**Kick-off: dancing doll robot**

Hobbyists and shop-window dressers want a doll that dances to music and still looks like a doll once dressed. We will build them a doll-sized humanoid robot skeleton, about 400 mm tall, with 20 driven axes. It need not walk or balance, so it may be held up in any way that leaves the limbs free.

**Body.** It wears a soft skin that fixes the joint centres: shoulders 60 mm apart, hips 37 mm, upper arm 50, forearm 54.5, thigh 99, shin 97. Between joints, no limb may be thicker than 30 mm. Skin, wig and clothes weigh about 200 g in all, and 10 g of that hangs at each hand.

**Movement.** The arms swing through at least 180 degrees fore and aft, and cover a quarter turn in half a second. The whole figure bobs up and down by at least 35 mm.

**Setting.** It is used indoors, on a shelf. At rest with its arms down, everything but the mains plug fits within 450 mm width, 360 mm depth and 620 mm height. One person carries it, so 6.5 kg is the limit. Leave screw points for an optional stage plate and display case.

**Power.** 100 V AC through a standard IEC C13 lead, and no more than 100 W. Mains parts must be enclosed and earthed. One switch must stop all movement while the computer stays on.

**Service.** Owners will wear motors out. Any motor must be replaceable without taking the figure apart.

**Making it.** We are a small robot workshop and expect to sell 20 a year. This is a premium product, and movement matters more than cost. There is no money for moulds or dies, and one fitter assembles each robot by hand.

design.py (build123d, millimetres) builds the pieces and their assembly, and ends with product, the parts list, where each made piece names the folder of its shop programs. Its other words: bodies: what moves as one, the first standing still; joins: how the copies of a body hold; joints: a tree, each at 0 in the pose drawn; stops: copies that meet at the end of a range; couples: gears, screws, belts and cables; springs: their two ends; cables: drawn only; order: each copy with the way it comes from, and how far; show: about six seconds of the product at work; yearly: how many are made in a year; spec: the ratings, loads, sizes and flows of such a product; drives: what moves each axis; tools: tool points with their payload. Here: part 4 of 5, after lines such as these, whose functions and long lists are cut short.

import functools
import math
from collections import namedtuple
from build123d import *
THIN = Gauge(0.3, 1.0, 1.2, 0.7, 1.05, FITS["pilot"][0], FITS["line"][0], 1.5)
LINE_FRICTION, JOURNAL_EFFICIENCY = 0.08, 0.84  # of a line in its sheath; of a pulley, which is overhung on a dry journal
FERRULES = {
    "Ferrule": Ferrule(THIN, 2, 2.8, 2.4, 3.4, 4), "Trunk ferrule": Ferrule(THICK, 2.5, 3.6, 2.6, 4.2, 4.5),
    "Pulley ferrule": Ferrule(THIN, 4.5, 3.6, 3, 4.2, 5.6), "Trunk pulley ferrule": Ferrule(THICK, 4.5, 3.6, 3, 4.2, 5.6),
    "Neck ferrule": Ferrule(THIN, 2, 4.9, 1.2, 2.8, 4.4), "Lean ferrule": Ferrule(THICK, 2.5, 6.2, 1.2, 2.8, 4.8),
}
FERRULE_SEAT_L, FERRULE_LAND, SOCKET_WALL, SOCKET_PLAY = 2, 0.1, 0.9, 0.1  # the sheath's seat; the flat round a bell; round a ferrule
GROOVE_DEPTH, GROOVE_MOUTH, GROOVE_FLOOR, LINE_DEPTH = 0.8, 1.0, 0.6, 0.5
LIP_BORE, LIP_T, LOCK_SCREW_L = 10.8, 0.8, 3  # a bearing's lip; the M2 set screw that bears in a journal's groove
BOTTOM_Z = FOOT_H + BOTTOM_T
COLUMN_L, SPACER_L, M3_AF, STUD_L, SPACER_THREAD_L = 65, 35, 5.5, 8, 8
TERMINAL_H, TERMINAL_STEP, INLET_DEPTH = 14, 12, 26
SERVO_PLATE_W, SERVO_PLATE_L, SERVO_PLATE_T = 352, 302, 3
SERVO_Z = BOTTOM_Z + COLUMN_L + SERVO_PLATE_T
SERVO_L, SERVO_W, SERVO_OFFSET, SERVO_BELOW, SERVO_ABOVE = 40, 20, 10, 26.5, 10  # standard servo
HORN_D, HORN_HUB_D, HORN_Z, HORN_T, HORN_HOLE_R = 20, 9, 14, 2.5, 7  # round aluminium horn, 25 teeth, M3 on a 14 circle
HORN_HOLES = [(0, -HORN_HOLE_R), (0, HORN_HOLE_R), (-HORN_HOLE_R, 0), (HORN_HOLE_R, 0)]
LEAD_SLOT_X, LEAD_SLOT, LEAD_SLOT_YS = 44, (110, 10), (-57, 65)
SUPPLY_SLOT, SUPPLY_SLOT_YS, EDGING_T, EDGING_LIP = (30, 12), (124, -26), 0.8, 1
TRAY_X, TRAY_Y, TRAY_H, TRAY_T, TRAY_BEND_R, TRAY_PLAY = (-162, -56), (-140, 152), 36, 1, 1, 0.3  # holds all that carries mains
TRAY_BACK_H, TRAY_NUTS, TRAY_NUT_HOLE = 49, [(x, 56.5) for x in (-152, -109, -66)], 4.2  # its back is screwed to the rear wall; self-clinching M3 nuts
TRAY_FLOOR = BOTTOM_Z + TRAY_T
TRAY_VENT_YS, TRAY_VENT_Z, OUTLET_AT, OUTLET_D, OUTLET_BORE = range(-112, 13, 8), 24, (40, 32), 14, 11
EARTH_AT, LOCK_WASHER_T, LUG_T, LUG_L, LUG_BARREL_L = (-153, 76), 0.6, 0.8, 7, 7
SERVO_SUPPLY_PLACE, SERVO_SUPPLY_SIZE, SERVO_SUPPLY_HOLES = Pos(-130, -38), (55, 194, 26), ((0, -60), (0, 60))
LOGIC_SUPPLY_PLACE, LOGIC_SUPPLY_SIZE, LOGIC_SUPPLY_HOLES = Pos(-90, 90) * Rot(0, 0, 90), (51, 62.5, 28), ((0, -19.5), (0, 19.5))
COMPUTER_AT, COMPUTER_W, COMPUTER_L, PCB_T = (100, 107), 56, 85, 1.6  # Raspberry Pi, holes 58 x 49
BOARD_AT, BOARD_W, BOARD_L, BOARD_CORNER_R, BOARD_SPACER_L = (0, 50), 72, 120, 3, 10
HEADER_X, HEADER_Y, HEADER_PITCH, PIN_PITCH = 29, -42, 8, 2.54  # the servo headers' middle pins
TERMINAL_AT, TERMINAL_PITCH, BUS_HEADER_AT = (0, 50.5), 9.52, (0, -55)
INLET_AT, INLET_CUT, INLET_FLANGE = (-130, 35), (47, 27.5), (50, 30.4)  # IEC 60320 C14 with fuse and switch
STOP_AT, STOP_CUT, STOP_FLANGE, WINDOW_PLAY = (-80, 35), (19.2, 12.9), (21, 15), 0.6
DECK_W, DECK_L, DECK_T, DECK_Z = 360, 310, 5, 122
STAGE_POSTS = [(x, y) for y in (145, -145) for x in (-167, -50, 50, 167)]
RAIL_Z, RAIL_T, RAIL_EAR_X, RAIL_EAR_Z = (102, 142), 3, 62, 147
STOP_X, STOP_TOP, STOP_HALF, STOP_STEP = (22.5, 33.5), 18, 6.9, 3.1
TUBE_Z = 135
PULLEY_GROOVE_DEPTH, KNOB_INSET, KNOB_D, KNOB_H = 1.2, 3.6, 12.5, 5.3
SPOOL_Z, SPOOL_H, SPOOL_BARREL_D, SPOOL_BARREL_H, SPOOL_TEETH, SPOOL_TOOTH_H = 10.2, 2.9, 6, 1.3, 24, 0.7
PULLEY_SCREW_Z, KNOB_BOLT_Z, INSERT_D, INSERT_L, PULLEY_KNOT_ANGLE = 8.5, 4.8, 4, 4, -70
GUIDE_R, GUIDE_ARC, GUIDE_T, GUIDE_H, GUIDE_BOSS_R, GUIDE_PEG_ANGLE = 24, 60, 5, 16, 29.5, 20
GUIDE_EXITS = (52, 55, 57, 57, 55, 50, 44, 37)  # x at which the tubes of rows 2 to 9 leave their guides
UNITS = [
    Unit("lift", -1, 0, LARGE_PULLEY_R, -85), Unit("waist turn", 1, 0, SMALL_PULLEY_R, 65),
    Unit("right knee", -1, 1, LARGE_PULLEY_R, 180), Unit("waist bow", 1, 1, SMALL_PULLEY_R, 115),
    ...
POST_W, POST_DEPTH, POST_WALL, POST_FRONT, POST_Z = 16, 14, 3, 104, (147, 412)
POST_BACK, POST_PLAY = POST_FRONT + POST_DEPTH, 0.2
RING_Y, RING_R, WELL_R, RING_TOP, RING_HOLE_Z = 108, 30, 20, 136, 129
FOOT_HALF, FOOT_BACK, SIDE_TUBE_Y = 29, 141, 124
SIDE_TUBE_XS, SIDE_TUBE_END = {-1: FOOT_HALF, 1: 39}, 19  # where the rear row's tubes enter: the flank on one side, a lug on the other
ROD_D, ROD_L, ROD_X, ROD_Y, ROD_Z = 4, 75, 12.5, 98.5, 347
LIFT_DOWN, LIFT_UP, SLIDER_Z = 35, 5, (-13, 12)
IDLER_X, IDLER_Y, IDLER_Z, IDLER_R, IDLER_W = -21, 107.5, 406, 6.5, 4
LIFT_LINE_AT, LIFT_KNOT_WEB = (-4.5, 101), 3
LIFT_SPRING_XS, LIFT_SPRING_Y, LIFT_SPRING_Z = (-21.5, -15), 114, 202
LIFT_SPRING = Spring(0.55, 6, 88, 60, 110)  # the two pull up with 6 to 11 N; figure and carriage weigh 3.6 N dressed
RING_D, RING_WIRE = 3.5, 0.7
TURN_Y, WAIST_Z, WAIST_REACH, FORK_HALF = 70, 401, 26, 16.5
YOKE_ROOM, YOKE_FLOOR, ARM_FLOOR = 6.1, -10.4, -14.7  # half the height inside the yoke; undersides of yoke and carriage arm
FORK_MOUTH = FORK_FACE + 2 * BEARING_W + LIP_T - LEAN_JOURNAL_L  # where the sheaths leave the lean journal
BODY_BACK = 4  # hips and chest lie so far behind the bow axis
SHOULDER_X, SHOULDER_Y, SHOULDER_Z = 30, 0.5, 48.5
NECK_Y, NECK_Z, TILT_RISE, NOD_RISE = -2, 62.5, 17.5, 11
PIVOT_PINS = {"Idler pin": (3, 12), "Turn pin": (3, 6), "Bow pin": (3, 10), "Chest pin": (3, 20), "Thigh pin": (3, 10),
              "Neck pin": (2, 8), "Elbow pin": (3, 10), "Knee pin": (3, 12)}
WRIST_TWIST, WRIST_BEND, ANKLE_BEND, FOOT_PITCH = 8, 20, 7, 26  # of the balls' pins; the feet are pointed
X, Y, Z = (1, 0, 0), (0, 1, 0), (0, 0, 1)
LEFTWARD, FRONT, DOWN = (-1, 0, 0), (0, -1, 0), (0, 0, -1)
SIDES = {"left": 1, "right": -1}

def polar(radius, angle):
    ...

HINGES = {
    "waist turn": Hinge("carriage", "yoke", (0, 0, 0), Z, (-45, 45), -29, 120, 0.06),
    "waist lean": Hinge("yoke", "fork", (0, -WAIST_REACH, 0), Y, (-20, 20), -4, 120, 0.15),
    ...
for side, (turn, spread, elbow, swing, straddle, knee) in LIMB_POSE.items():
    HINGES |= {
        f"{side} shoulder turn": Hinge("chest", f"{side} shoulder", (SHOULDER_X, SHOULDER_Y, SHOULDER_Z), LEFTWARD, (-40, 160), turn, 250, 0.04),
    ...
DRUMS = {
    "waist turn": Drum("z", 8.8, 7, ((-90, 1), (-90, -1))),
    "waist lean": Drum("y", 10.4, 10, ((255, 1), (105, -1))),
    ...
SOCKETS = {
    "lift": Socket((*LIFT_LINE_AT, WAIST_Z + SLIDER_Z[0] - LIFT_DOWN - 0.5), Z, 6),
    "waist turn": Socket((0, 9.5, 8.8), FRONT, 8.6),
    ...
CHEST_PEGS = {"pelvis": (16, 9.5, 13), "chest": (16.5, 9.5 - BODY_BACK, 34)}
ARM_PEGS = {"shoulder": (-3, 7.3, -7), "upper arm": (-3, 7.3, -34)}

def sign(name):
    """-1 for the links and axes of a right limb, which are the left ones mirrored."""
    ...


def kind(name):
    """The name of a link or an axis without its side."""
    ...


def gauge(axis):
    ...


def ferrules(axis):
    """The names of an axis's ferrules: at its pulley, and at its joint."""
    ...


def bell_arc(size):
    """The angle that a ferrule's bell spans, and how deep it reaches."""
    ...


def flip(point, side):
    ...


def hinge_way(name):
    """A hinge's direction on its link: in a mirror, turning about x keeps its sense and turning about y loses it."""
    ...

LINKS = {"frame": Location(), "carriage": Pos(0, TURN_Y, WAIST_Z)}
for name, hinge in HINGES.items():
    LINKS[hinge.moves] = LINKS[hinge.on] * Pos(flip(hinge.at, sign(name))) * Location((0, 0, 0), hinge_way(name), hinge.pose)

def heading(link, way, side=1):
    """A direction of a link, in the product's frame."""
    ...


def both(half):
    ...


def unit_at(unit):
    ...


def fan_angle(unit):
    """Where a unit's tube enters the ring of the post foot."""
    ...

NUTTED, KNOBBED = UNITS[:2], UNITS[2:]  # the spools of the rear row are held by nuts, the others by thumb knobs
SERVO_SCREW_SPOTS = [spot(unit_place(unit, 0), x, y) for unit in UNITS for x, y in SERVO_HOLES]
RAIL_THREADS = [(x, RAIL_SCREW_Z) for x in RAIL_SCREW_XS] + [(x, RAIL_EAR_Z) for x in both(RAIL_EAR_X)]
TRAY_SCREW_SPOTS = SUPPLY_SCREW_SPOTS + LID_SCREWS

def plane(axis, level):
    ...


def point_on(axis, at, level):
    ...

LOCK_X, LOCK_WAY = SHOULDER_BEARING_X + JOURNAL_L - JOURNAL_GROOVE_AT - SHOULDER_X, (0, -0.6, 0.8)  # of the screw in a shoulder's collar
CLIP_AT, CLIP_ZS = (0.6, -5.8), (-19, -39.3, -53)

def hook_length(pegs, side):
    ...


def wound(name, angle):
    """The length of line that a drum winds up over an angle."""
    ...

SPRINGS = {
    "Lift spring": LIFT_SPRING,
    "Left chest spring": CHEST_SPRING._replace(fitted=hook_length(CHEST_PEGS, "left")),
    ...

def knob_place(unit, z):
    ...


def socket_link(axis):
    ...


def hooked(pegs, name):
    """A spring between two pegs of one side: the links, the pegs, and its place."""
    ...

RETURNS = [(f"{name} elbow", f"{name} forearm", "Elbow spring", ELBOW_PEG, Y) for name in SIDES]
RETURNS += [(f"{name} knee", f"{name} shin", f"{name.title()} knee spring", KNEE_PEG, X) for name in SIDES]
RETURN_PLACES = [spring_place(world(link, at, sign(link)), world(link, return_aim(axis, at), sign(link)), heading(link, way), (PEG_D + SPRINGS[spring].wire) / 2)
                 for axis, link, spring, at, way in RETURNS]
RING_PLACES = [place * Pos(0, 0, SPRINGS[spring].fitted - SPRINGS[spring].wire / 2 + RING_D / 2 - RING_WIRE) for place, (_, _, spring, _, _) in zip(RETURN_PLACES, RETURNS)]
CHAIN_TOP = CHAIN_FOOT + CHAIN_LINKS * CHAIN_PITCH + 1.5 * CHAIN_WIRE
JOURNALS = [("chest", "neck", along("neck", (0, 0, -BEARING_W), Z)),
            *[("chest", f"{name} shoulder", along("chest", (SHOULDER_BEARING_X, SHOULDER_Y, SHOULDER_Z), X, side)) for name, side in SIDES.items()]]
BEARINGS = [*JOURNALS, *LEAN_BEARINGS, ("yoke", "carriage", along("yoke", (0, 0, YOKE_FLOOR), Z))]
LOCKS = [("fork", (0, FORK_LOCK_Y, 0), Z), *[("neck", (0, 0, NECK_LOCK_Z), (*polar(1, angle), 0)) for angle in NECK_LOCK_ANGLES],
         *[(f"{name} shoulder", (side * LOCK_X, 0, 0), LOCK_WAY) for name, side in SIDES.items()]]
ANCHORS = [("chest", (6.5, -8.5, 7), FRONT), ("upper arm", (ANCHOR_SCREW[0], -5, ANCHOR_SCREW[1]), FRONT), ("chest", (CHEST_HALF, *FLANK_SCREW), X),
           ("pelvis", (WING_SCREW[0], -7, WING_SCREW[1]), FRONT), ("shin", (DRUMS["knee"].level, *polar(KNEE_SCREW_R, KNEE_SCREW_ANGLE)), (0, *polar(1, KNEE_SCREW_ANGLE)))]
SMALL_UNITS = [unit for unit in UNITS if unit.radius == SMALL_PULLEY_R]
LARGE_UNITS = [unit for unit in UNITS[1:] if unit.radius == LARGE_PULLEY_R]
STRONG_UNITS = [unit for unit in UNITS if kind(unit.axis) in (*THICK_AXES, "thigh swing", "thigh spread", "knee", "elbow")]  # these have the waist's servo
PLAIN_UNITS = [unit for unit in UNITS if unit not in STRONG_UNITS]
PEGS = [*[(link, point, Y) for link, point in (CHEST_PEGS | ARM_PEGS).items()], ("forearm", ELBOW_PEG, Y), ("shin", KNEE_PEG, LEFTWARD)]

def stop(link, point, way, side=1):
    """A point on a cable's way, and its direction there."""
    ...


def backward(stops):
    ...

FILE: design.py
def in_arcs(stops):
    """A cable's way with one more point in the middle of each sharp bend on a link, so that it lies there in an arc."""
    way = stops[:1]
    for first, second in zip(stops, stops[1:]):
        start, leaving, end, arriving = map(Vector, (*first[1:], *second[1:]))
        turn = math.radians(leaving.get_angle(arriving))
        if first[0] == second[0] and turn > 1:
            handle = (end - start).length / (3 * math.cos(turn / 4) ** 2)
            middle, along = (start + end) / 2 + (leaving - arriving) * handle * 3 / 8, (end - start) * 2 - (leaving + arriving) * handle
            way.append([first[0], [round(value, 3) for value in middle], [round(value, 4) for value in along.normalized()]])
        way.append(second)
    return way


def wrap(start, fixed, turning, place, axis, level, radius, knot, sense, side=1):
    """A line from a point to its tangent on a drum about a place's axis, and round the groove to its knot."""
    local = flip((place.inverse() * Pos(Vector(start))).position, side)
    u, v = (value for name, value in zip("xyz", local) if name != axis)
    first = math.degrees(math.atan2(v, u)) + sense * math.degrees(math.acos(min(radius / math.hypot(u, v), 1)))
    arc = (sense * (knot - first)) % 360
    arc += 360 * (arc < 10 or arc < 110 and turning.endswith("pulley"))
    steps, stops = math.ceil(arc / 45), []
    for step in range(steps + 1):
        angle = first + sense * arc * step / steps
        point = (place * Pos(flip(point_on(axis, polar(radius, angle), level), side))).position
        way = (place * Pos(flip(point_on(axis, polar(1, angle + sense * 90), 0), side))).position - place.position
        stops.append([turning if step > steps / 2 else fixed, [round(value, 3) for value in point], [round(value, 4) for value in way]])
    return stops


def tube_way(unit):
    """From the ferrule at a pulley, round its guide, to the post foot."""
    side, (x, y), inward = unit.side, unit_at(unit), LEFTWARD
    stops = [stop("frame", (abs(x) - reach, y, TUBE_Z), inward, side) for reach in (STOP_X[0] + FERRULES[ferrules(unit.axis)[0]].length, STOP_X[1] + 1)]
    if unit.row == 0:
        return stops + [stop("frame", (SIDE_TUBE_XS[side], SIDE_TUBE_Y, RING_HOLE_Z), inward, side)]
    if unit.row >= 2:
        for angle in (0, GUIDE_ARC / 2, GUIDE_ARC):
            dx, dy = polar(GUIDE_R, -90 - angle)
            stops.append(stop("frame", (GUIDE_EXITS[unit.row - 2] + dx, y + GUIDE_R + dy, TUBE_Z), (*polar(1, 180 - angle), 0), side))
    return stops + [ring_stop(unit, RING_R)]


def ring_stop(unit, radius):
    x, y = polar(radius, fan_angle(unit))
    return stop("frame", (x, RING_Y + y, RING_HOLE_Z), (*polar(-1, fan_angle(unit)), 0))


# Where each sheath lies in the bundle through the waist, toward the left and upward; right ones are mirrored.
SLEEVE_D, SLEEVE_Y, SLEEVE_END = 6.8, POST_FRONT + 3.5, 312
# Between the sleeve and the turn journal the bundle hangs in a loop under the carriage, 96 long where the top of the lift asks 87. The sheaths slide
# in the journals, and those that rise through the chest draw up to 6 from this loop as the trunk bows and leans.
LOOP_R, LOOP_Z = 10, -74  # its bend under the journal, and its level on the carriage
BUNDLE = {"waist bow": (2.4, 0), "waist lean": (-2.4, 0), "chest lean": (0, 2.4), "head turn": (0, 0), "head nod": (1.1, 1.8), "head tilt": (-1.1, 1.8),
          "shoulder turn": (1.6, 0.9), "shoulder spread": (1.1, 0), "elbow": (0.5, 0.9), "thigh swing": (1.6, -0.9), "thigh spread": (1.1, -1.8), "knee": (0.5, -0.9)}

# Where those for arms and head rise past the chest's pin: x and y in the pelvis.
RISERS = {"shoulder turn": (3.4, 1.5), "shoulder spread": (3.4, 0.5), "elbow": (2.4, 0.5), "head nod": (2.4, 2.5), "head tilt": (-2.4, 2.5), "head turn": (2.4, 1.5)}
RISER_R = 4.8  # their widest bend out of the lean journal
IN_CLIPS = [("thigh", (*CLIP_AT, z), DOWN) for z in (CLIP_ZS[0], CLIP_ZS[-1] - 3)]
# The rest of each sheath's way, from where it leaves the bundle or the risers to its ferrule, in bends of three diameters or more.
# Over a joint a sheath lies free, and is cut for the pose that asks most of it; in any other the spare stands out in a bow. Left and right are equally long:
#   knee 64.5 from the lean journal to the thigh's first clip, and thigh spread 39 to its ferrule; both slide under the sheath cover and bow out above it;
#   elbow 38.5 from the shoulder's drum to the arm's groove; it lies close round the pivot with the arm down, and arches over it as the arm rises.
BRANCHES = {
    "waist lean": [("yoke", (-8.5, -1.1, 1.2), (-1, -0.6, 0.3))],
    "waist bow": [("yoke", (7.1, -0.9, 1.4), (1, -0.7, 0.5))],
    "chest lean": [("pelvis", (0, 2.4, 2.8), (0, -1, -0.1))],
    "shoulder turn": [("chest", (3.6, -2.5, 13), Z), ("chest", (8.8, -0.6, 23.5), (0.7, 0.15, 0.7))],
    "shoulder spread": [("chest", (2, -1, 42.5), Z), ("chest", (6.6, SHOULDER_Y - 0.7, SHOULDER_Z - 0.3), X), ("shoulder", (-17, -0.7, 0), X)],
    **{f"{name} elbow": [("chest", (2.1, 0.3, 42.7), Z), ("chest", (7.1, SHOULDER_Y + 1.3, SHOULDER_Z - 0.3), X), ("shoulder", (-12.6, 2.2, 0.3), (1, 0, 0.1)),
                         ("shoulder", (-8.1, 1.1, 4.8), (0.3, -0.3, 1)), ("upper arm", *arch), ("upper arm", (0.9, 2, -14), DOWN), ("upper arm", (0.6, 2.4, -26), DOWN)]
       for name, arch in (("left", ((5.6, 0.7, -8.3), (-1, 0.3, -0.5))), ("right", ((5.4, 0.5, -8.4), (-1, 0.3, -0.6))))},
    "head turn": [("chest", (1, 1, 22), (0, 0.2, 1)), ("chest", (0, 7.7, 50), Z)],
    "head tilt": [("chest", (-0.6, NECK_Y - 0.6, 40), Z), ("neck", (0, -0.3, -5), Z)],
    "head nod": [("chest", (0.6, NECK_Y + 0.6, 40), Z), ("neck", (0.6, 0.7, -5), Z), ("neck", (0.5, 2.3, 7.1), (0.2, 0.3, 1)), ("neck", (2, 7.5, 12.6), (0.3, 1, 1))],
    "thigh swing": [],
    "left thigh spread": [("pelvis", (2.1, -0.3, -0.6), (0.2, -1, 0.1)), ("pelvis", (4.8, -8.9, -1.6), (0.8, -0.9, -1)), ("pelvis", (7.8, -4.7, -12.9), (0.1, 0.8, -1))],
    "right thigh spread": [("pelvis", (1.9, -3.3, -0.3), (0.1, -1, 0.1)), ("pelvis", (3.5, -6.8, -5), (0.1, 0.4, -1)), ("pelvis", (4, -3.3, -15.4), (-0.1, 0.1, -1)),
                           ("hip", (-13.4, -8.2, 8.7), (1, -0.35, -1))],
    "left knee": [("pelvis", (1.2, -2, -1.3), (0.2, -1, -0.3)), ("pelvis", (2.5, -4.9, -5.4), (0.2, 0.1, -1)), ("pelvis", (6.2, -1.7, -20.4), (0.3, 0.3, -1)),
                  ("thigh", (2.9, -6.3, -3.1), (0.1, 0, -1)), *IN_CLIPS],
    "right knee": [("pelvis", (2.8, -1.8, -6), (0.7, -0.6, -1)), ("pelvis", (4.7, -3.2, -10.7), (0.2, -0.1, -1)), ("pelvis", (6.1, -4.4, -23.1), (0.1, -0.1, -1)),
                   ("pelvis", (9, -4.6, -26.6), (1, 0, -0.3)), ("thigh", (3, -7.6, -4.1), (-0.1, 0.2, -1)), *IN_CLIPS],
}


def on_side(link, axis):
    """A link's full name, on the side of an axis."""
    return link if link in LINKS else f"{axis.split()[0]} {link}"


def sheath_way(unit):
    """From the ferrule at a pulley, through the post foot, up the post and through the figure, to the ferrule at an axis."""
    name, side, (x, y) = kind(unit.axis), sign(unit.axis), unit_at(unit)
    at_pulley, at_joint = (FERRULES[piece] for piece in ferrules(unit.axis))
    stops = [stop("frame", (abs(x) - STOP_X[0] - at_pulley.length + FERRULE_SEAT_L, y, TUBE_Z), LEFTWARD, unit.side), *tube_way(unit)]
    if unit.row == 0:
        stops += [stop("frame", (22, SIDE_TUBE_Y, RING_HOLE_Z), LEFTWARD, unit.side)]
        stops += [stop("frame", (3.8, POST_BACK - 4.8, z), Z, unit.side) for z in (POST_Z[0] - 3, SLEEVE_END)]
        if name != "lift":
            stops += [stop("carriage", (3.8, 2 * LOOP_R, LOOP_Z), FRONT), stop("carriage", (3.8, LOOP_R, LOOP_Z + LOOP_R), (0, 0.1, 1)), stop("carriage", (0, 17.5, -16), Z), stop("carriage", (0, 17.5, 4.8), Z)]
    else:
        u, v = BUNDLE[name]
        stops += [ring_stop(unit, WELL_R - 1)]
        stops += [stop("frame", (u, SLEEVE_Y + v, z), Z, side) for z in (POST_Z[0] + 3, SLEEVE_END)]
        stops += [stop("carriage", (u, LOOP_R, LOOP_Z + v), FRONT, side), stop("carriage", (u, v, LOOP_Z + LOOP_R), Z, side)]
        stops += [stop("carriage", (u, v, ARM_FLOOR - 3), Z, side), stop("yoke", (u, v, -YOKE_ROOM), Z, side)]
        if not name.startswith("waist"):
            stops += [stop("yoke", (u, -YOKE_ROOM, v), FRONT, side), stop("fork", (u, FORK_MOUTH, v), FRONT, side)]
        if name in RISERS:
            x, y = RISERS[name]
            bend = min(FORK_MOUTH - y, RISER_R)
            stops += [stop("fork", (u, FORK_MOUTH - bend, v + bend), Z, side), *[stop("chest", (x, y - BODY_BACK, z), Z, side) for z in (0, 8)]]
        stops += [stop(on_side(link, unit.axis), point, way, side) for link, point, way in BRANCHES.get(unit.axis, BRANCHES.get(name))]
    mouth, way, _ = SOCKETS[name]
    stops += [stop(socket_link(unit.axis), Vector(mouth) - Vector(way).normalized() * back, way, side) for back in (at_joint.length, at_joint.length - FERRULE_SEAT_L)]
    return in_arcs(stops)


def over_bell(leaving, size, *drum_and_knot):
    """A line from a ferrule's throat, round its bell until it points at its tangent on a drum, and on to its knot."""
    link, mouth, way = leaving[0], Vector(leaving[1]), Vector(leaving[2])
    radius, start = size.bell + size.gauge.line / 2, mouth
    for _ in range(4):
        stops = wrap(start, *drum_and_knot)
        toward = (Vector(stops[0][1]) - start).normalized()
        aside, (back, ahead) = (toward - way * toward.dot(way)).normalized(), polar(radius, way.get_angle(toward))
        centre = mouth - way * bell_arc(size)[1] + aside * (size.gauge.eye / 2 + size.bell)
        start = centre - aside * back + way * ahead
    return [[link, list(centre - aside * radius), list(way)], [link, list(start), list(toward)], *stops]


def lines(unit):
    """An axis's lines from the pulley to their knots: two opposed ones, or one that pulls against a spring. The first begins on the spool."""
    name, side, (x, y) = kind(unit.axis), sign(unit.axis), unit_at(unit)
    at_pulley, at_joint = (FERRULES[piece] for piece in ferrules(unit.axis))
    leaving = stop(socket_link(unit.axis), SOCKETS[name].mouth, SOCKETS[name].way, side)
    if name == "lift":
        ends = [[leaving, stop("carriage", (LIFT_LINE_AT[0], LIFT_LINE_AT[1] - TURN_Y, SLIDER_Z[0] + LIFT_KNOT_WEB + 1), Z)]]
    else:
        hinge, (axis, level, radius, knots) = HINGES[unit.axis], DRUMS[name]
        ends = [over_bell(leaving, at_joint, hinge.on, hinge.moves, LINKS[hinge.moves], axis, level, radius - LINE_DEPTH, knot, sense, side) for knot, sense in knots]
    mouth, body = stop("frame", (abs(x) - STOP_X[0], y, TUBE_Z), X, unit.side), f"{unit.axis} pulley"
    starts = [backward(over_bell(mouth, at_pulley, "frame", body, Pos(x, y, TUBE_Z), "z", 0, pulley_radius(unit), unit.knob + turn, sense))
              for turn, sense in ((0, 1), (PULLEY_KNOT_ANGLE, -1))]
    starts[0].insert(0, [body, list((knob_place(unit, SPOOL_Z) * Pos(SPOOL_BARREL_D / 2 + 0.2, 0, SPOOL_BARREL_H / 2)).position), list(DOWN)])
    return [[*start, *sheath_way(unit), *end] for start, end in zip(starts, ends)]


def pulley_radius(unit):
    return unit.radius - PULLEY_GROOVE_DEPTH + THIN.line


def efficiency(unit):
    """The share of a servo's torque that reaches its joint: the pulley's journal takes some, and a line loses at every turn of its sheath and on both bells."""
    turns, way = sum(bell_arc(FERRULES[piece])[0] for piece in ferrules(unit.axis)), sheath_way(unit)
    for first, second in zip(way, way[1:]):
        start, leaving, end, arriving = map(Vector, (*first[1:], *second[1:]))
        middle = (end - start).normalized() * 6 - leaving - arriving
        turns += leaving.get_angle(middle) + middle.get_angle(arriving)
    return JOURNAL_EFFICIENCY * math.exp(-LINE_FRICTION * math.radians(turns))


def return_line(axis, link, ring):
    """From a return spring's ring, over the drum of the link above, to its knot."""
    hinge, (about, level, radius, [(knot, sense)]) = HINGES[axis], DRUMS[f"{kind(axis)} return"]
    start = (ring * Pos(0, 0, RING_D / 2)).position
    over = wrap(start, link, hinge.on, LINKS[hinge.on] * Pos(flip(hinge.at, sign(axis))), about, level, radius - LINE_DEPTH, knot, sense, sign(axis))
    return [[f"{axis} ring", list(start), over[0][2]], *over]


def lift_cord(number, x):
    """From a chain, over the idler, down to the carriage."""
    lane = IDLER_X + (0.4 if number == 2 else -0.4)
    over = [stop("frame", (lane, IDLER_Y + polar(IDLER_R, angle)[0], IDLER_Z + polar(IDLER_R, angle)[1]), (0, *polar(1, angle + 90))) for angle in range(0, 181, 45)]
    over[2][0] = "idler"
    return [[f"chain {number}", [x, LIFT_SPRING_Y, CHAIN_TOP], list(Z)], stop("frame", (lane, LIFT_SPRING_Y, IDLER_Z - 10), Z), *over,
            stop("carriage", (lane, IDLER_Y - IDLER_R - TURN_Y, SLIDER_Z[0]), DOWN)]


# ---------------------------------------------------------------- leads
BOARD_TOP = SERVO_Z + BOARD_SPACER_L + PCB_T
CORE_D, CORES = 1.1, {-1: "orange", 0: "red", 1: "brown"}  # pulse, 5 V, return


def wire(diameter, colour, *stops):
    return {"d": diameter, "finish": f"{colour} plastic", "through": in_arcs([stop("frame", point, way) for point, way in stops])}


def servo_core(unit, core, colour):
    """One core of a servo's flat lead: under the servo plate, up through its slot, and down on its pin of the servo board."""
    (x, y), side = unit_at(unit), unit.side
    y += core * CORE_D
    header_y = BOARD_AT[1] + HEADER_Y + HEADER_PITCH * (9 - unit.row)
    case_end, low, high = abs(x) - SERVO_OFFSET - SERVO_L / 2, SERVO_Z - 22, DECK_Z - 12
    return wire(CORE_D, colour, ((side * case_end, y, low), (-side, 0, 0)), ((side * (LEAD_SLOT_X + 13), y, low), (-side, 0, 0)),
                ((side * LEAD_SLOT_X, y, SERVO_Z - 6), Z), ((side * LEAD_SLOT_X, y, SERVO_Z + 8), Z),
                ((side * (HEADER_X + 7), (y + 3 * header_y) / 4, high - core * CORE_D), (-side, (header_y - y) / 12, 0)),
                ((side * (HEADER_X + core * PIN_PITCH), header_y, BOARD_TOP + 8.5), DOWN))


def terminal(place, size, x, end=1, layer=0):
    """Where a lead lies on a supply's step, under its screw."""
    return (place * Pos(x, end * (size[1] / 2 - TERMINAL_STEP), TRAY_FLOOR + TERMINAL_H + 1.3 + 2.5 * layer)).position


def mains_leads():
    """All inside the tray: the inlet feeds the logic supply, and through the stop switch the servo supply; the tray and each supply have an earth lead of their own."""
    pins = [Vector(INLET_AT[0] + x, TRAY_Y[1] - INLET_DEPTH, INLET_AT[1]) for x in (7, 0, -7)]
    tabs = [(STOP_AT[0] + x, TRAY_Y[1] - 17.1, STOP_AT[1]) for x in both(3.5)]
    servo = [terminal(SERVO_SUPPLY_PLACE, SERVO_SUPPLY_SIZE, x) for x in (-15, -6, 3)]
    logic = [[terminal(LOGIC_SUPPLY_PLACE, LOGIC_SUPPLY_SIZE, x, layer=layer) for x in (18, 10.5, 3)] for layer in (0, 1)]
    lug, above = (EARTH_AT[0], EARTH_AT[1] + LUG_L, TRAY_FLOOR + LOCK_WASHER_T + LUG_BARREL_L), Vector(0, 0, 3.5)
    return [*[wire(2.4, colour, (pin, FRONT), (end, X)) for colour, pin, end in zip(("brown", "blue", "green"), pins, logic[0])],
            wire(2.4, "blue", (logic[1][1], LEFTWARD), ((servo[1].X, logic[1][1].Y - 20, 33.5), FRONT), (servo[1], FRONT)),
            wire(2.4, "green", (pins[2] - above, FRONT), ((-134, 100, 22), (0.3, -1, 0)), ((servo[2].X, 66, 29), (0, -1, 0.1)), (servo[2], FRONT)),
            wire(2.4, "brown", (pins[0] + above, FRONT), ((-114, 117.5, 38), X), ((-98, 119, 36), X), (tabs[0], Y)),
            wire(2.4, "brown", (tabs[1], FRONT), ((-82, 119, 44.5), (-0.7, -1, 0.5)), ((-102, 110, 46.5), LEFTWARD), ((-128, 108, 45), (-1, -0.2, -0.1)),
                 ((servo[0].X, 84, 37), (0, -1, -0.25)), (servo[0], FRONT)),
            wire(2.4, "green", (pins[2] + above, FRONT), ((-149, 102, 39), (-0.3, -1, 0)), (lug, DOWN))]


def low_voltage_leads():
    """The servo rail and its return of 4 mm2, the computer's supply, and the bus; loops on the floor let the servo plate lift out of the base."""
    (slot_y, bus_slot_y), clamp_y = SUPPLY_SLOT_YS, BOARD_AT[1] + TERMINAL_AT[1] + 6.5
    bus_y, computer_top = BOARD_AT[1] + BUS_HEADER_AT[1], BOTTOM_Z + BOARD_SPACER_L + PCB_T
    outlet = Vector(TRAY_X[1], *OUTLET_AT)

    def rail(colour, side, x):
        start, lane, pin = terminal(SERVO_SUPPLY_PLACE, SERVO_SUPPLY_SIZE, x, -1) + (0, 3 * side - 6, 0.7), 2.3 * side, side * TERMINAL_PITCH / 2
        return wire(4, colour, (start, X), ((-102, start.Y, start.Z), X), ((-84 - lane, -110, 29), Y), ((-84 - lane, 17, 30), Y), (outlet + (-5, lane, -1.5), X),
                    (outlet + (5, lane, -1.5), X), ((lane - 29, 17, 20), FRONT), ((lane - 29, -30, 17), FRONT), ((-5, lane - 55, 17), X), ((20 - lane, -30, 17), Y),
                    ((12 + pin, 75, 21), Y), ((pin, slot_y, SERVO_Z - 10), Z), ((pin, slot_y, SERVO_Z + 2), Z), ((pin, clamp_y, BOARD_TOP + 6), FRONT))

    return [rail("red", 1, 16), rail("black", -1, 4),
            wire(3, "black", (terminal(LOGIC_SUPPLY_PLACE, LOGIC_SUPPLY_SIZE, -16) - (7, 0, 1.3), Z), ((-107, 62, 45), (1, -0.9, 0)), ((-84, 45, 40), (1, -0.4, -0.3)),
                 (outlet + (-5, 0, 2.3), X), (outlet + (5, 0, 2.3), X), ((45, 46, 44), X), ((130, 49, 34), (1, 0.1, -0.2)), ((143, 62, 30), Y),
                 ((COMPUTER_AT[0] + 29, COMPUTER_AT[1] - 31, computer_top + 1.6), LEFTWARD)),
            wire(2.5, "grey", ((COMPUTER_AT[0] - 24.5, COMPUTER_AT[1] - 32, computer_top + 8.5), Z), ((72, 58, 50), FRONT), ((68, -30, 24), FRONT), ((36, -72, 24), LEFTWARD),
                 ((4, -48, 36), (-0.3, 1, 0.7)), ((0, bus_slot_y, SERVO_Z - 6), Z), ((0, bus_slot_y, SERVO_Z + 20), Z), ((0, bus_y - 10, DECK_Z - 9), Y),
                 ((0, bus_y, BOARD_TOP + 8.5), DOWN))]


# Rails: 100 V AC from the fused and switched inlet to the logic supply, and through the stop switch to the servo supply; a dance takes under 100 W.
#   5 V 40 A from the servo supply, through the servo board's 32 A terminal and 30 A fuse, to its 20 headers.
#     They draw 11.6 A if all lift their rated loads at once, and would draw 31.5 A if all started or stalled together (9 x 1.3 A and 11 x 1.8 A).
#     So the computer staggers their starts, and breaks off a move when the servo board's current sensor reads 13 A.
#     A plain servo takes up to 0.65 A at its rated load and a strong one 0.76 A. Their self-resetting fuses of 1.1 and 1.5 A still hold
#     0.8 and 1.1 A at 50 C, and open on a short circuit; a stalled servo cuts itself out.
#   5 V 3 A from the logic supply to the computer; it stays on when the stop switch cuts the servos.
#   3.3 V on the servo board, for its two PWM chips and its current sensor, which the computer sets and reads over I2C through the grey lead.
# Each servo has its driver and potentiometer inside, and one three-core lead to a header: the left chip serves
#   the servos at -x, the right one those at +x, row by row. There are no brakes, fans or other sensors.
CABLES = [
    *[{"d": gauge(unit.axis).line, "finish": "yellow plastic", "through": through} for unit in UNITS for through in lines(unit)],
    *[{"d": gauge(unit.axis).tube, "finish": "#c9d6d8 plastic", "through": tube_way(unit)} for unit in UNITS],
    *[{"d": gauge(unit.axis).sheath, "finish": "#ccd27c plastic", "through": sheath_way(unit)} for unit in UNITS],
    *[{"d": THIN.line, "finish": "yellow plastic", "through": return_line(axis, link, ring)} for (axis, link, *_), ring in zip(RETURNS, RING_PLACES)],
    *[{"d": 0.6, "finish": "yellow plastic", "through": lift_cord(number, x)} for number, x in enumerate(LIFT_SPRING_XS, 1)],
    {"d": SLEEVE_D, "finish": "#d3e0a0 plastic", "through": [stop("frame", (0, SLEEVE_Y, z), Z) for z in (POST_Z[0] + 3, SLEEVE_END)]},  # wraps the bundle in the post
    *[servo_core(unit, core, colour) for unit in UNITS for core, colour in CORES.items()], *mains_leads(), *low_voltage_leads(),
]


# ---------------------------------------------------------------- product
WHITE, CREAM, FLESH, TAN = "#f2f1ec plastic", "#efe9dc plastic", "#edc39c plastic", "#dd9a68 plastic"
SERVO = "standard digital hobby servo 5 V {} N m, {} A at stall, with stall cut-out, metal gears, potentiometer, round aluminium horn"
SERVO_STALL, SERVO_AMPS, STRONG_STALL, STRONG_AMPS = 0.65, 1.3, 1.5, 1.8


def made(material, finish, *names):
    return {name: {"folder": name.lower().replace(" ", "_"), "material": material, "finish": finish} for name in names}


def bought(name, finish, *pieces, **more):
    return {piece: {"bought": name, "finish": finish, **more} for piece in pieces}


def handed(*names):
    return [f"{side} {name}" for name in names for side in ("Left", "Right")]


def thread(male, diameter, start, end):
    return {"male": male, "d": diameter, "pitch": {2: -0.4, 2.5: 0.45, 3: 0.5}[diameter], "from": start, "to": end}


def spacer(name, length):
    return bought(f"hexagon spacer M3 x {length}, male-female, aluminium", "aluminium", name, material="aluminium 6061-T6", grams=round(0.07 * length, 1),
                  threads=[thread(False, 3, [0, 0, 0], [0, 0, SPACER_THREAD_L]), thread(True, 3, [0, 0, length], [0, 0, length + STUD_L])])


def tapped(spots, depth, z=0):
    return [thread(False, 3, [x, y, z], [x, y, z + depth]) for x, y in spots]


def some(piece, *numbers):
    return [f"{piece}-{number}" for number in numbers]


def first(piece, count):
    return some(piece, *range(1, count + 1))


PIECES = {
    **made("acrylic", "black plastic", "Bottom plate", "Front wall", "Side wall", "Rear wall"),
    **made("acrylic", "clear", "Deck"),
    **made("aluminium 5052-H32", "black paint", "Servo plate", "Rear rail"),
    **made("aluminium 5052-H32", "aluminium", "Mains tray", "Tray lid"),
    **made("aluminium 6063-T6", "#cdd3a2 paint", "Post"),
    **made("FR4", "green plastic", "Servo board"),
    **made("acetal (POM)", CREAM, "Coupler", "Coupler disc"),
    **made("brass C360", "brass", "Journal", "Lean journal", "Turn journal"),
    **made("stainless steel 303", "stainless steel", "Hip axle", "Shoulder pin", "Spring peg", *FERRULES),
    **made("PA12", CREAM, "Pulley plate", "Small pulley", "Large pulley", "Lift pulley", "Tension spool", "Tension knob", "Tube guide", "Lift bridge"),
    **made("PA12", WHITE, "Post foot", "Post head", "Idler", "Carriage", "Carriage arm", "Waist yoke", "Waist fork", "Pelvis", "Sheath cover", "Chest", "Chest plate",
           "Neck", "Neck cross", "Head mount", *handed("shoulder", "upper arm", "forearm", "hip link", "thigh", "shin")),
    **made("resin", FLESH, "Head face", "Crown cap", *handed("shoulder cap", "hip cap", "hand", "foot")),
    **made("resin", TAN, "Wrist ball", "Ankle ball"),
    **made("spring steel", "blackened steel", "Lift spring"),
    **made("spring steel", "nickel", "Elbow spring", *handed("knee spring")),
    **made("stainless steel 304", "stainless steel", *handed("chest spring", "arm spring")),
    **bought(SERVO.format(SERVO_STALL, SERVO_AMPS), "black plastic", "Servo case", grams=45),
    **bought(SERVO.format(SERVO_STALL, SERVO_AMPS), "aluminium", "Servo output", grams=4, threads=tapped(HORN_HOLES, HORN_T, HORN_Z)),
    **bought(SERVO.format(STRONG_STALL, STRONG_AMPS), "black plastic", "Waist servo case", grams=52),
    **bought(SERVO.format(STRONG_STALL, STRONG_AMPS), "aluminium", "Waist servo output", grams=4, threads=tapped(HORN_HOLES, HORN_T, HORN_Z)),
    **bought("rubber grommet 11 x 14 for 1 mm sheet", "black rubber", "Outlet grommet", material="rubber"),
    **bought("rubber grommet edging for 3 mm sheet, cut to length", "black rubber", "Lead grommet", "Supply grommet", material="rubber"),
    **bought("slim enclosed power supply 100 V AC to 5 V 40 A, fanless (UHP-200-5)", "aluminium", "Servo supply", grams=468, threads=tapped(SERVO_SUPPLY_HOLES, 5)),
    **bought("enclosed power supply 100 V AC to 5 V 3 A 15 W (RS-15-5)", "aluminium", "Logic supply", grams=130, threads=tapped(LOGIC_SUPPLY_HOLES, 5)),
    **bought("single-board computer 5 V 3 A with LAN and wireless (Raspberry Pi)", "green plastic", "Computer", grams=46),
    **bought("IEC C14 mains inlet 250 V with 3.15 A slow fuse and switch, snap-in", "black plastic", "Mains inlet", grams=25),
    **bought("rocker switch 250 V AC 10 A, 80 A inrush, snap-in 19 x 13", "red plastic", "Stop switch", grams=5),
    **bought("STUD M3x8", "zinc steel", "Earth stud"),
    **bought("CLINCH M3", "zinc steel", "Tray nut"),
    **bought("toothed lock washer M3", "zinc steel", "Earth lock washer", material="steel"),
    **bought("crimp ring terminal M3, angled", "nickel", "Earth lug", material="copper"),
    **bought("FOOT 22x9", "black rubber", "Rubber foot"),
    **spacer("Column", COLUMN_L), **spacer("Deck spacer", SPACER_L),
    **bought("hexagon spacer M3 x 25, male-female", "nickel", "Stage post", material="brass", grams=5, threads=tapped([(0, 0)], SPACER_THREAD_L)),
    **bought("hexagon spacer M3 x 35, tapped through, aluminium", "aluminium", "Lid spacer", material="aluminium 6061-T6", grams=1.8, threads=tapped([(0, 0)], TRAY_H - TRAY_T)),
    **bought("hexagon spacer M2.5 x 10, tapped through", "nickel", "Board spacer", material="brass", grams=2, threads=[thread(False, 2.5, [0, 0, 0], [0, 0, BOARD_SPACER_L])]),
    **bought("ISO7045 M3x6", "zinc steel", "Rail screw", "Lid screw", "Tray screw", "Servo screw", "Post screw"),
    **bought("ISO7045 M3x4", "blackened steel", "Case screw"),
    **bought("ISO7045 M3x10", "zinc steel", "Bottom screw"),
    **bought("ISO4762 M3x4", "blackened steel", "Horn screw"),
    **bought("ISO7045 M3x20", "zinc steel", "Foot screw", "Bridge screw"),
    **bought("ISO7045 M2.5x6", "zinc steel", "Board screw"),
    **bought("ISO7045 M2.5x8", "zinc steel", "Spacer screw"),
    **bought("ISO10511 M3", "zinc steel", "Nut", "Earth nut"),
    **bought("ISO7089 M3", "zinc steel", "Washer", "Spool washer"),
    **bought("ISO4017 M3x12", "zinc steel", "Knob bolt"),
    **bought("INSERT M3x4", "brass", "Knob insert"),
    **bought("TAPPING 2.9x13", "zinc steel", "Plate screw", "Pulley screw", "Guide screw"),
    **bought("thread-forming set screw M2 x 3, flat point", "blackened steel", "Lock screw", material="steel", threads=[thread(True, 2, [0, 0, 0], [0, 0, -LOCK_SCREW_L])]),
    **bought("TAPPING 1.6x3", "steel", "Anchor screw"),
    **bought("TAPPING 1.6x4.5", "steel", "Cover screw", "Chest screw"),
    **bought("TAPPING 1.6x6", "steel", "Head screw", "Carriage screw", "Side screw", "Cap screw"),
    **bought("ORING 3x1", "black rubber", "Wrist O-ring", "Ankle O-ring"),
    **bought("ISO4032 M3", "zinc steel", "Spool nut"),
    **{piece: {"bought": f"dowel pin {diameter} x {length} with a knurled end", "finish": "steel", "material": "steel"} for piece, (diameter, length) in PIVOT_PINS.items()},
    **bought("ISO2338 3x10", "steel", "Wrist pin", "Ankle pin"),
    **bought("ISO2338 6x14", "steel", "Bridge pin"),
    **bought("hardened and ground linear shaft 4 h6 x 75", "steel", "Lift rod", material="steel"),
    **bought("DIN6799 2.3", "blackened steel", "Axle clip"),
    **bought("ball bearing MR106ZZ 6 x 10 x 3", "steel", "Bridge bearing inner ring", "Bridge bearing outer ring", material="steel", grams=0.4),
    **bought("ball bearing MR128ZZ 8 x 12 x 3.5", "chrome", "Bearing inner ring", "Bearing outer ring", material="steel", grams=0.5),
    **bought("linear ball bushing LM4LUU 4 x 8 x 23", "steel", "Ball bushing", material="steel", grams=4),
    **bought("MAGNET 3x2", "nickel", "Magnet"),
    **bought("acrylic doll eye 13 mm", "#e8dcd2 plastic", "Eyeball", material="acrylic", grams=0.3),
    **bought("acrylic doll eye 13 mm", "#7d1a8f plastic", "Iris", material="acrylic", grams=0.1),
    **bought(f"solid brass ring {RING_D} x {RING_WIRE}", "brass", "Spring ring", material="brass"),
    **bought("link chain 0.8 x 4, seven links", "blackened steel", "Chain", material="steel", grams=0.6),
}
PIECES["Servo plate"]["threads"] = tapped(SERVO_SCREW_SPOTS, SERVO_PLATE_T)
PIECES["Rear rail"]["threads"] = tapped(RAIL_THREADS, RAIL_T)


def pulley_copy(unit):
    if unit in SMALL_UNITS:
        return f"Small pulley-{SMALL_UNITS.index(unit) + 1}"
    return f"Large pulley-{LARGE_UNITS.index(unit) + 1}" if unit in LARGE_UNITS else "Lift pulley-1"


def servo_copies(unit):
    name, units = ("Waist servo", STRONG_UNITS) if unit in STRONG_UNITS else ("Servo", PLAIN_UNITS)
    return [f"{name} {part}-{units.index(unit) + 1}" for part in ("case", "output")]


def ferrule_copies(axis):
    """An axis's ferrules: at its pulley, and at its joint."""
    return [f"{piece}-{[unit.axis for unit in UNITS if piece in ferrules(unit.axis)].index(axis) + 1}" for piece in ferrules(axis)]


def socket_copy(axis):
    """The piece that holds the ferrule at an axis's joint."""
    link = socket_link(axis)
    piece = {"frame": "post head", "carriage": "carriage arm", "yoke": "waist yoke", "fork": "waist fork", "cross": "neck cross"}.get(link, link)
    return f"{piece.replace('hip', 'hip link').capitalize()}-1"


def peg_copy(link, number):
    """The spring peg on a link, on the left (1) or on the right (2)."""
    return f"Spring peg-{2 * [peg[0] for peg in PEGS].index(link) + number}"


BODIES = {
    "frame": ["Bottom plate-1"],
    "carriage": ["Carriage-1", "Carriage arm-1", "Turn journal-1", "Turn pin-1", *first("Ball bushing", 2), *first("Carriage screw", 4)],
    "idler": ["Idler-1"],
    "yoke": ["Waist yoke-1"],
    "fork": ["Waist fork-1", "Lean journal-1", *first("Bow pin", 2)],
    "pelvis": ["Pelvis-1", "Sheath cover-1", "Chest pin-1", "Hip axle-1", *first("Cover screw", 2), *first("Axle clip", 2)],
    "chest": ["Chest-1", "Chest plate-1", *first("Chest screw", 2), *first("Side screw", 2)],
    "neck": ["Neck-1", "Neck pin-1"],
    "cross": ["Neck cross-1"],
    "head": ["Head mount-1", "Neck pin-2", "Head face-1", "Head screw-1", "Crown cap-1", *first("Magnet", 4), *first("Eyeball", 2), *first("Iris", 2)],
}
JOINS = [
    *[[wall, "Bottom plate-1", "glue"] for wall in ("Front wall-1", "Rear wall-1", *first("Side wall", 2), *first("Rubber foot", 4))],
    *[[side, end, "glue"] for side in first("Side wall", 2) for end in ("Front wall-1", "Rear wall-1")],
    ["Mains inlet-1", "Mains tray-1", "snap"], ["Stop switch-1", "Mains tray-1", "snap"], ["Earth stud-1", "Mains tray-1", "press"],
    *[[nut, "Mains tray-1", "press"] for nut in first("Tray nut", len(TRAY_NUTS))],
    ["Bridge bearing outer ring-1", "Lift bridge-1", "press"], ["Bridge pin-1", "Lift pulley-1", "press"], ["Bridge pin-1", "Bridge bearing inner ring-1", "press"],
    ["Idler pin-1", "Post head-1", "press"],
    *[[rod, "Post head-1", "press"] for rod in first("Lift rod", 2)],
    *[[bushing, "Carriage-1", "glue"] for bushing in first("Ball bushing", 2)],
    ["Turn journal-1", "Carriage arm-1", "press"], ["Lean journal-1", "Waist fork-1", "press"], ["Turn pin-1", "Carriage arm-1", "press"],
    *[[pin, "Waist fork-1", "press"] for pin in first("Bow pin", 2)],
    ["Chest pin-1", "Pelvis-1", "press"], ["Hip axle-1", "Pelvis-1", "press"], ["Neck pin-1", "Neck-1", "press"], ["Neck pin-2", "Head mount-1", "press"],
    *[[f"Knob insert-{number}", f"Tension knob-{number}", "press"] for number in range(1, len(KNOBBED) + 1)],  # melted in with a hot tip
]
for number, (outer, inner, _) in enumerate(BEARINGS, 1):
    BODIES.setdefault(outer, []).append(f"Bearing outer ring-{number}")
    BODIES.setdefault(inner, []).append(f"Bearing inner ring-{number}")
    JOINS.append([f"Bearing outer ring-{number}", "Chest-1" if outer == "chest" else "Waist yoke-1", "glue"])  # bonded with retaining compound
for number, (_, link, _) in enumerate(JOURNALS, 1):
    BODIES[link].append(f"Journal-{number}")
    JOINS.append([f"Journal-{number}", f"{link.capitalize()}-1", "press"])
for number, (link, _, _) in enumerate(LOCKS, 1):
    BODIES[link].append(f"Lock screw-{number}")

for number, name in enumerate(SIDES, 1):
    side = name.title()
    BODIES[f"{name} shoulder"] += [f"{side} shoulder-1", f"{side} shoulder cap-1", f"Cap screw-{number}"]
    BODIES |= {
        f"{name} upper arm": [f"{side} upper arm-1", f"Shoulder pin-{number}", f"{side} arm spring-1"],
        f"{name} forearm": [f"{side} forearm-1", f"Elbow pin-{number}", f"Wrist ball-{number}", *some("Wrist pin", number, number + 2), f"{side} hand-1", f"Elbow spring-{number}"],
        f"{name} hip": [f"{side} hip link-1", f"{side} hip cap-1", *some("Magnet", number + 4, number + 6)],
        f"{name} thigh": [f"{side} thigh-1", f"Thigh pin-{number}"],
        f"{name} shin": [f"{side} shin-1", f"Knee pin-{number}", f"Ankle ball-{number}", *some("Ankle pin", number, number + 2), f"{side} foot-1", f"{side} knee spring-1"],
    }
    BODIES["pelvis"].append(f"{side} chest spring-1")
    JOINS += [[f"Shoulder pin-{number}", f"{side} upper arm-1", "press"], [f"Elbow pin-{number}", f"{side} forearm-1", "press"],
              [f"Thigh pin-{number}", f"{side} thigh-1", "press"], [f"Knee pin-{number}", f"{side} shin-1", "press"],
              [f"Eyeball-{number}", "Head face-1", "glue"],
              [f"Magnet-{number + 4}", f"{side} hip link-1", "glue"], [f"Magnet-{number + 6}", f"{side} hip cap-1", "glue"], [*some("Magnet", number + 4, number + 6), "magnet"],
              [f"Magnet-{number}", "Head face-1", "glue"], [f"Magnet-{number + 2}", "Crown cap-1", "glue"], [f"Magnet-{number}", f"Magnet-{number + 2}", "magnet"]]
    for link, _, _ in PEGS:
        BODIES[on_side(link, name)].append(peg_copy(link, number))
        JOINS.append([peg_copy(link, number), f"{on_side(link, name).capitalize()}-1", "glue"])
    for count, (link, _, _) in enumerate(ANCHORS):
        BODIES[on_side(link, name)].append(f"Anchor screw-{2 * count + number}")
    for joint, limb, end in (("Wrist", "forearm", "hand"), ("Ankle", "shin", "foot")):
        for pin, piece in ((number, limb), (number + 2, end)):
            BODIES[f"{name} {limb}"].append(f"{joint} O-ring-{pin}")
            JOINS += [[f"{joint} pin-{pin}", f"{joint} ball-{number}", "press"], [f"{joint} O-ring-{pin}", f"{joint} pin-{pin}", "press"],
                      [f"{joint} O-ring-{pin}", f"{side} {piece}-1", "press"]]

JOINTS = [{"name": "lift", "type": "slide", "on": "frame", "moves": "carriage", "at": [0, ROD_Y, WAIST_Z], "axis": Z, "range": [-LIFT_DOWN, LIFT_UP],
           "after": {"right thigh swing": 70, "right knee": 70}},  # the figure sinks with its legs drawn up
          {"name": "idler", "type": "hinge", "on": "frame", "moves": "idler", "at": [IDLER_X, IDLER_Y, IDLER_Z], "axis": X}]
JOINTS += [{"name": name, "type": "hinge", "on": hinge.on, "moves": hinge.moves, "at": list(LINKS[hinge.moves].position), "axis": list(heading(hinge.on, hinge_way(name))),
            "range": [end - hinge.pose for end in hinge.range]} for name, hinge in HINGES.items()]
COUPLES = [{"follows": "idler", "drive": "lift", "ratio": -math.degrees(1 / IDLER_R), "cable": True}]
DRIVES, WORKING_AMPS = [], {}
for number, unit in enumerate(UNITS, 1):
    body = f"{unit.axis} pulley"
    BODIES[body] = [pulley_copy(unit), servo_copies(unit)[1], *[f"{piece}-{number}" for piece in ("Coupler", "Coupler disc", "Pulley screw", "Tension spool", "Knob bolt")]]
    BODIES[body] += some("Horn screw", 2 * number - 1, 2 * number)
    at_pulley, at_joint = ferrule_copies(unit.axis)
    BODIES[socket_link(unit.axis)].append(at_joint)
    JOINS += [[f"Coupler-{number}", pulley_copy(unit), "press"], [at_pulley, f"Pulley plate-{number}", "glue"], [at_joint, socket_copy(unit.axis), "glue"]]
    if unit.axis == "lift":
        BODIES[body] += ["Bridge bearing inner ring-1", "Bridge pin-1"]
    if unit in NUTTED:
        BODIES[body] += [f"Spool washer-{number}", f"Spool nut-{number}"]
    else:
        BODIES[body] += [f"{piece}-{number - len(NUTTED)}" for piece in ("Tension knob", "Knob insert")]
    JOINTS.append({"name": body, "type": "hinge", "on": "frame", "moves": body, "at": [*unit_at(unit), DECK_Z], "axis": Z})
    stall, amps = (STRONG_STALL, STRONG_AMPS) if unit in STRONG_UNITS else (SERVO_STALL, SERVO_AMPS)
    pull = stall * 1000 / pulley_radius(unit) * efficiency(unit)  # newtons at the far end of a line
    if unit.axis == "lift":
        ratio, rated, peak, speed = -math.degrees(1 / pulley_radius(unit)), 10, pull, 45
    else:
        (axis, _, rim, knots), hinge = DRUMS[kind(unit.axis)], HINGES[unit.axis]
        radius, winding = rim - LINE_DEPTH, knots[0][1] * plane(axis, 0).z_dir.dot(Vector(hinge.way))  # the pulley pays out what the drum winds up
        ratio, rated, peak, speed = -winding * radius / pulley_radius(unit), hinge.torque, pull * radius / 1000, hinge.speed
    COUPLES.append({"follows": body, "drive": unit.axis, "ratio": round(ratio, 3), "cable": True})
    # The peak is what a stalled servo gives; ferrules, knots and pivots are sized for it.
    # Lift, elbows and knees have one line: their ratings hold for its pull, and springs bring them back
    DRIVES.append({"joint": unit.axis, "by": servo_copies(unit), "rated": rated, "peak": round(peak, 3), "speed": speed})
    WORKING_AMPS[unit] = amps * rated / peak

SPRING_ENDS = []
for number, name in enumerate(SIDES, 1):
    for copy, pegs in ((f"{name.title()} chest spring-1", CHEST_PEGS), (f"{name.title()} arm spring-1", ARM_PEGS)):
        links, _, place = hooked(pegs, name)
        SPRING_ENDS.append({"copy": copy, "from": [links[0], list(place.position)], "to": [links[1], list((place * Pos(0, 0, hook_length(pegs, name))).position)]})
for number, ((axis, link, spring, _, _), place, ring) in enumerate(zip(RETURNS, RETURN_PLACES, RING_PLACES), 1):
    body, ratio = f"{axis} ring", wound(f"{kind(axis)} return", 1)
    BODIES[body] = [f"Spring ring-{number}"]
    JOINTS.append({"name": body, "type": "slide", "on": link, "moves": body, "at": list(ring.position), "axis": list(place.z_axis.direction), "slack": True,
                   "range": [round(ratio * (end - HINGES[axis].pose), 2) for end in HINGES[axis].range]})
    COUPLES.append({"follows": body, "drive": axis, "ratio": round(ratio, 4), "cable": True})
    SPRING_ENDS.append({"copy": f"{spring}-{number if spring == 'Elbow spring' else 1}", "from": [link, list(place.position)],
                        "to": [body, list((place * Pos(0, 0, SPRINGS[spring].fitted)).position)]})
for number, x in enumerate(LIFT_SPRING_XS, 1):
    body = f"chain {number}"
    BODIES[body] = [f"Chain-{number}"]
    JOINTS.append({"name": body, "type": "slide", "on": "frame", "moves": body, "at": [x, LIFT_SPRING_Y, CHAIN_TOP], "axis": Z, "slack": True, "range": [-LIFT_UP, LIFT_DOWN]})
    COUPLES.append({"follows": body, "drive": "lift", "ratio": -1, "cable": True})
    SPRING_ENDS.append({"copy": f"Lift spring-{number}", "from": ["frame", [x, LIFT_SPRING_Y, LIFT_SPRING_Z]], "to": [body, [x, LIFT_SPRING_Y, LIFT_SPRING_Z + LIFT_SPRING.fitted]]})


def put(copies, way=Z, travel=30, link="frame", side=1):
    """A step of the assembly: what is put, and the way that it comes from on a link."""
    return {"put": [copies] if isinstance(copies, str) else copies, "from": list(heading(link, way, side)), "travel": travel}


def thread_in(copies, link, side, *moves):
    """A step in several straight moves, from the place outward."""
    return {"put": copies, "path": [list(heading(link, move, side) * Vector(move).length) for move in moves]}


def bearing(number):
    return [f"Bearing inner ring-{number}", f"Bearing outer ring-{number}"]


def ferrule_step(axis, *moves):
    """The ferrule at a joint goes in straight from behind, or in these moves."""
    link, side, (_, way, length) = socket_link(axis), sign(axis), SOCKETS[kind(axis)]
    return thread_in(ferrule_copies(axis)[1:], link, side, *(moves or [tuple(Vector(way).normalized() * -(length + 5))]))


def ball_steps(joint, number, link, side, end, way):
    """A ball with its two pins, and the hand or foot that comes from a way."""
    upper, lower = (f"{joint} O-ring-{ring}" for ring in (number, number + 2))
    back = tuple(-Vector(way))
    return [put(upper, DOWN, 10, link),
            {"group": f"{joint} ball {number}", "steps": [
                {"put": [f"{joint} ball-{number}"]}, put(f"{joint} pin-{number}", Z, 15, link), put(f"{joint} pin-{number + 2}", way, 15, link, side)]},
            put(f"@{joint} ball {number}", DOWN, 20, link),
            {"group": end, "steps": [{"put": [end]}, put(lower, back, 15, link, side)]}, put(f"@{end}", way, 20, link, side)]


def arm_steps(name, number):
    side, title = SIDES[name], name.title()
    shoulder, upper, fore = (f"{name} {link}" for link in ("shoulder", "upper arm", "forearm"))
    return [thread_in(bearing(number + 1), "chest", side, (-9.5, 0, 0), (0, 0, -13), (0, -40, 0)),
            thread_in([f"Journal-{number + 1}"], "chest", side, (-13, 0, 0), (0, 0, -12), (0, -40, 0)),
            {"group": shoulder, "steps": [{"put": [f"{title} shoulder-1"]}, ferrule_step(f"{name} shoulder spread", (-15, 0, 0))]},
            put(f"@{shoulder}", X, 30, "chest", side), put(f"Lock screw-{number + 4}", LOCK_WAY, 15, shoulder, side),
            {"group": upper, "steps": [{"put": [f"{title} upper arm-1"]}, ferrule_step(f"{name} elbow"), put(f"Anchor screw-{number + 2}", FRONT, 10, upper)]},
            put(f"@{upper}", FRONT, 30, shoulder), put(f"Shoulder pin-{number}", Y, 25, shoulder),
            put(peg_copy("shoulder", number), Y, 10, shoulder), put(peg_copy("upper arm", number), Y, 10, upper), put(f"{title} arm spring-1", Y, 15, shoulder),
            put(f"{title} shoulder cap-1", Y, 20, shoulder), put(f"Cap screw-{number}", Y, 10, shoulder),
            put(f"{title} forearm-1", DOWN, 30, upper), put(f"Elbow pin-{number}", LEFTWARD, 20, fore, side),
            put(peg_copy("forearm", number), Y, 10, fore), put(f"Elbow spring-{number}", Y, 15, fore), put(f"Spring ring-{number}", Y, 15, fore),
            *ball_steps("Wrist", number, fore, side, f"{title} hand-1", (*polar(math.tan(math.radians(WRIST_BEND)), WRIST_TWIST), -1))]


def leg_steps(name, number):
    side, title = SIDES[name], name.title()
    hip, thigh, shin = (f"{name} {link}" for link in ("hip", "thigh", "shin"))
    return [{"group": hip, "steps": [{"put": [f"{title} hip link-1"]}, ferrule_step(f"{name} thigh spread")]},
            put(f"@{hip}", X, 30, hip, side), put(f"Axle clip-{number}", Y, 20, hip), put(f"Magnet-{number + 4}", X, 10, hip, side),
            {"group": f"{name} leg", "steps": [
                {"put": [f"{title} thigh-1"]}, ferrule_step(f"{name} knee"), put(f"{title} shin-1", FRONT, 30, shin), put(f"Knee pin-{number}", LEFTWARD, 20, shin, side),
                put(f"Anchor screw-{number + 8}", ANCHORS[4][2], 10, shin),
                put(peg_copy("shin", number), LEFTWARD, 10, shin, side), put(f"{title} knee spring-1", LEFTWARD, 15, shin, side), put(f"Spring ring-{number + 2}", LEFTWARD, 15, shin, side),
                *ball_steps("Ankle", number, shin, side, f"{title} foot-1", (0, *polar(1, -90 - side * ANKLE_BEND)))]},
            thread_in([f"@{name} leg"], thigh, side, (0, 0, -11), (40, 0, 0)),
            put(f"Thigh pin-{number}", FRONT, 20, hip),
            {"group": f"{name} cap", "steps": [{"put": [f"{title} hip cap-1"]}, put(f"Magnet-{number + 6}", LEFTWARD, 30, hip, side)]},
            put(f"@{name} cap", X, 40, hip, side)]


# Stringing, by hand: each sheath is cut to length and bonded into the ferrule at its joint as that link goes in, and its bare end is fed back through the
# journals, one sheath at a time, down the open post and out through its foot to the ferrule at its pulley. Then the lines are drawn through on a wire,
# knotted outside their pockets, drawn in and tensioned. A worn line is renewed the same way, with only caps and face taken off.
ORDER = [
    {"put": ["Bottom plate-1"]}, put(first("Rubber foot", 4), DOWN),
    {"group": "tray", "steps": [
        {"put": ["Mains tray-1"]}, put(first("Tray nut", 3), FRONT), put("Earth stud-1", DOWN), put("Earth lock washer-1"), put("Earth lug-1"), put("Earth nut-1"),
        put("Outlet grommet-1", X)]},
    put("@tray", Z, 50), put([*first("Column", 8), "Servo supply-1", "Logic supply-1", *first("Lid spacer", 3), *first("Board spacer", 4)], Z, 50),
    put(first("Bottom screw", len(STAGE_POSTS + TRAY_SCREW_SPOTS)) + first("Spacer screw", 4), DOWN),
    put("Computer-1"), put(first("Board screw", 4)), put("Rear wall-1", Z, 120), put(first("Tray screw", 3), Y), put(["Mains inlet-1", "Stop switch-1"], Y, 40),
    thread_in(["Tray lid-1"], "frame", 1, (0, -3, 0), (0, 0, 50)), put(first("Lid screw", 3)),
    {"group": "servo bank", "steps": [
        {"put": ["Servo plate-1"]}, put(first("Lead grommet", 4) + first("Supply grommet", 2)),
        put([copy for unit in UNITS for copy in servo_copies(unit)], Z, 40), put(first("Servo screw", 80)), put(first("Horn screw", 40)),
        put(some("Board spacer", 5, 6, 7, 8)), put(some("Spacer screw", 5, 6, 7, 8), DOWN), put("Servo board-1"), put(some("Board screw", 5, 6, 7, 8))]},
    # The leads are drawn up through the servo plate and connected on top of it while three sides are still open.
    put("@servo bank", Z, 80), put(first("Deck spacer", 8)), put("Rear rail-1", Y), put(first("Rail screw", 3), FRONT, 10),
    put(first("Side wall", 2), Z, 120), put("Front wall-1", Z, 120), put(first("Coupler disc", 20)),
    *[{"group": f"knob {number}", "steps": [{"put": [f"Tension knob-{number}"]}, put(f"Knob insert-{number}", DOWN)]} for number in range(1, len(KNOBBED) + 1)],
    *[{"group": f"pulley {number}", "steps": [{"put": [pulley_copy(unit)]}, put(f"Knob bolt-{number}", DOWN), put(f"Tension spool-{number}"),
                                              *([put(f"Spool washer-{number}"), put(f"Spool nut-{number}")] if unit in NUTTED else [put(f"@knob {number - len(NUTTED)}")])]}
      for number, unit in enumerate(UNITS, 1)],
    *[{"group": f"plate {number}", "steps": [{"put": [f"Pulley plate-{number}"]}, put(ferrule_copies(unit.axis)[0], (-unit.side, 0, 0), 15)]} for number, unit in enumerate(UNITS, 1)],
    {"group": "upper base", "steps": [
        {"put": ["Deck-1"]}, *[put(f"@plate {number}") for number in range(1, len(UNITS) + 1)], put([*first("Tube guide", 16), "Post foot-1"]),
        put(first("Plate screw", 40) + first("Guide screw", 16), DOWN),
        put(first("Foot screw", 4)), put(some("Washer", 3, 4, 5, 6), DOWN), put(some("Nut", 3, 4, 5, 6), DOWN), put(first("Coupler", 20), DOWN),
        *[put(f"@pulley {number}") for number in range(1, len(UNITS) + 1)], put(first("Pulley screw", 20)),
        put("Bridge pin-1"), put("Lift bridge-1", Z, 40), put(first("Bridge screw", 2)), put(first("Washer", 2), DOWN), put(first("Nut", 2), DOWN),
        put(["Bridge bearing inner ring-1", "Bridge bearing outer ring-1"])]},
    # Each pulley is pinned to its plate, and each servo set to the same angle, before the upper base is lowered.
    put("@upper base", Z, 70), put(first("Stage post", 8)), put(first("Case screw", 2), FRONT, 10),
    put("Post-1", Z, 80), put(first("Post screw", 2), X), put("Post head-1", Z, 70), put(some("Post screw", 3, 4), Y), ferrule_step("lift"),
    put("Idler-1"), put("Idler pin-1", LEFTWARD),
    {"group": "carriage", "steps": [{"put": ["Carriage-1"]}, put(first("Ball bushing", 2)), put("Carriage arm-1", FRONT), put(first("Carriage screw", 4), FRONT),
                                    ferrule_step("waist turn", (0, 4.5, 0), (0, 0, -3), (20, 0, 0))]},
    put("@carriage", FRONT, 40), put(first("Lift rod", 2), Z, 80), put(first("Lift spring", 2), FRONT, 30), put(first("Chain", 2), Y, 30),
    {"group": "waist", "steps": [
        {"put": ["Waist yoke-1"]}, put(bearing(6), DOWN, 15, "yoke"), put(bearing(4), Y, 20, "yoke"), put(bearing(5), FRONT, 15, "yoke"), ferrule_step("waist lean", (0, -15, 0)),
        put("Lean journal-1", Y, 30, "yoke"), {"group": "fork", "steps": [{"put": ["Waist fork-1"]}, ferrule_step("waist bow")]},
        put("@fork", FRONT, 20, "yoke"), put("Lock screw-1", Z, 15, "fork")]},
    put("@waist", FRONT, 40), put("Turn journal-1", DOWN), put("Turn pin-1"),
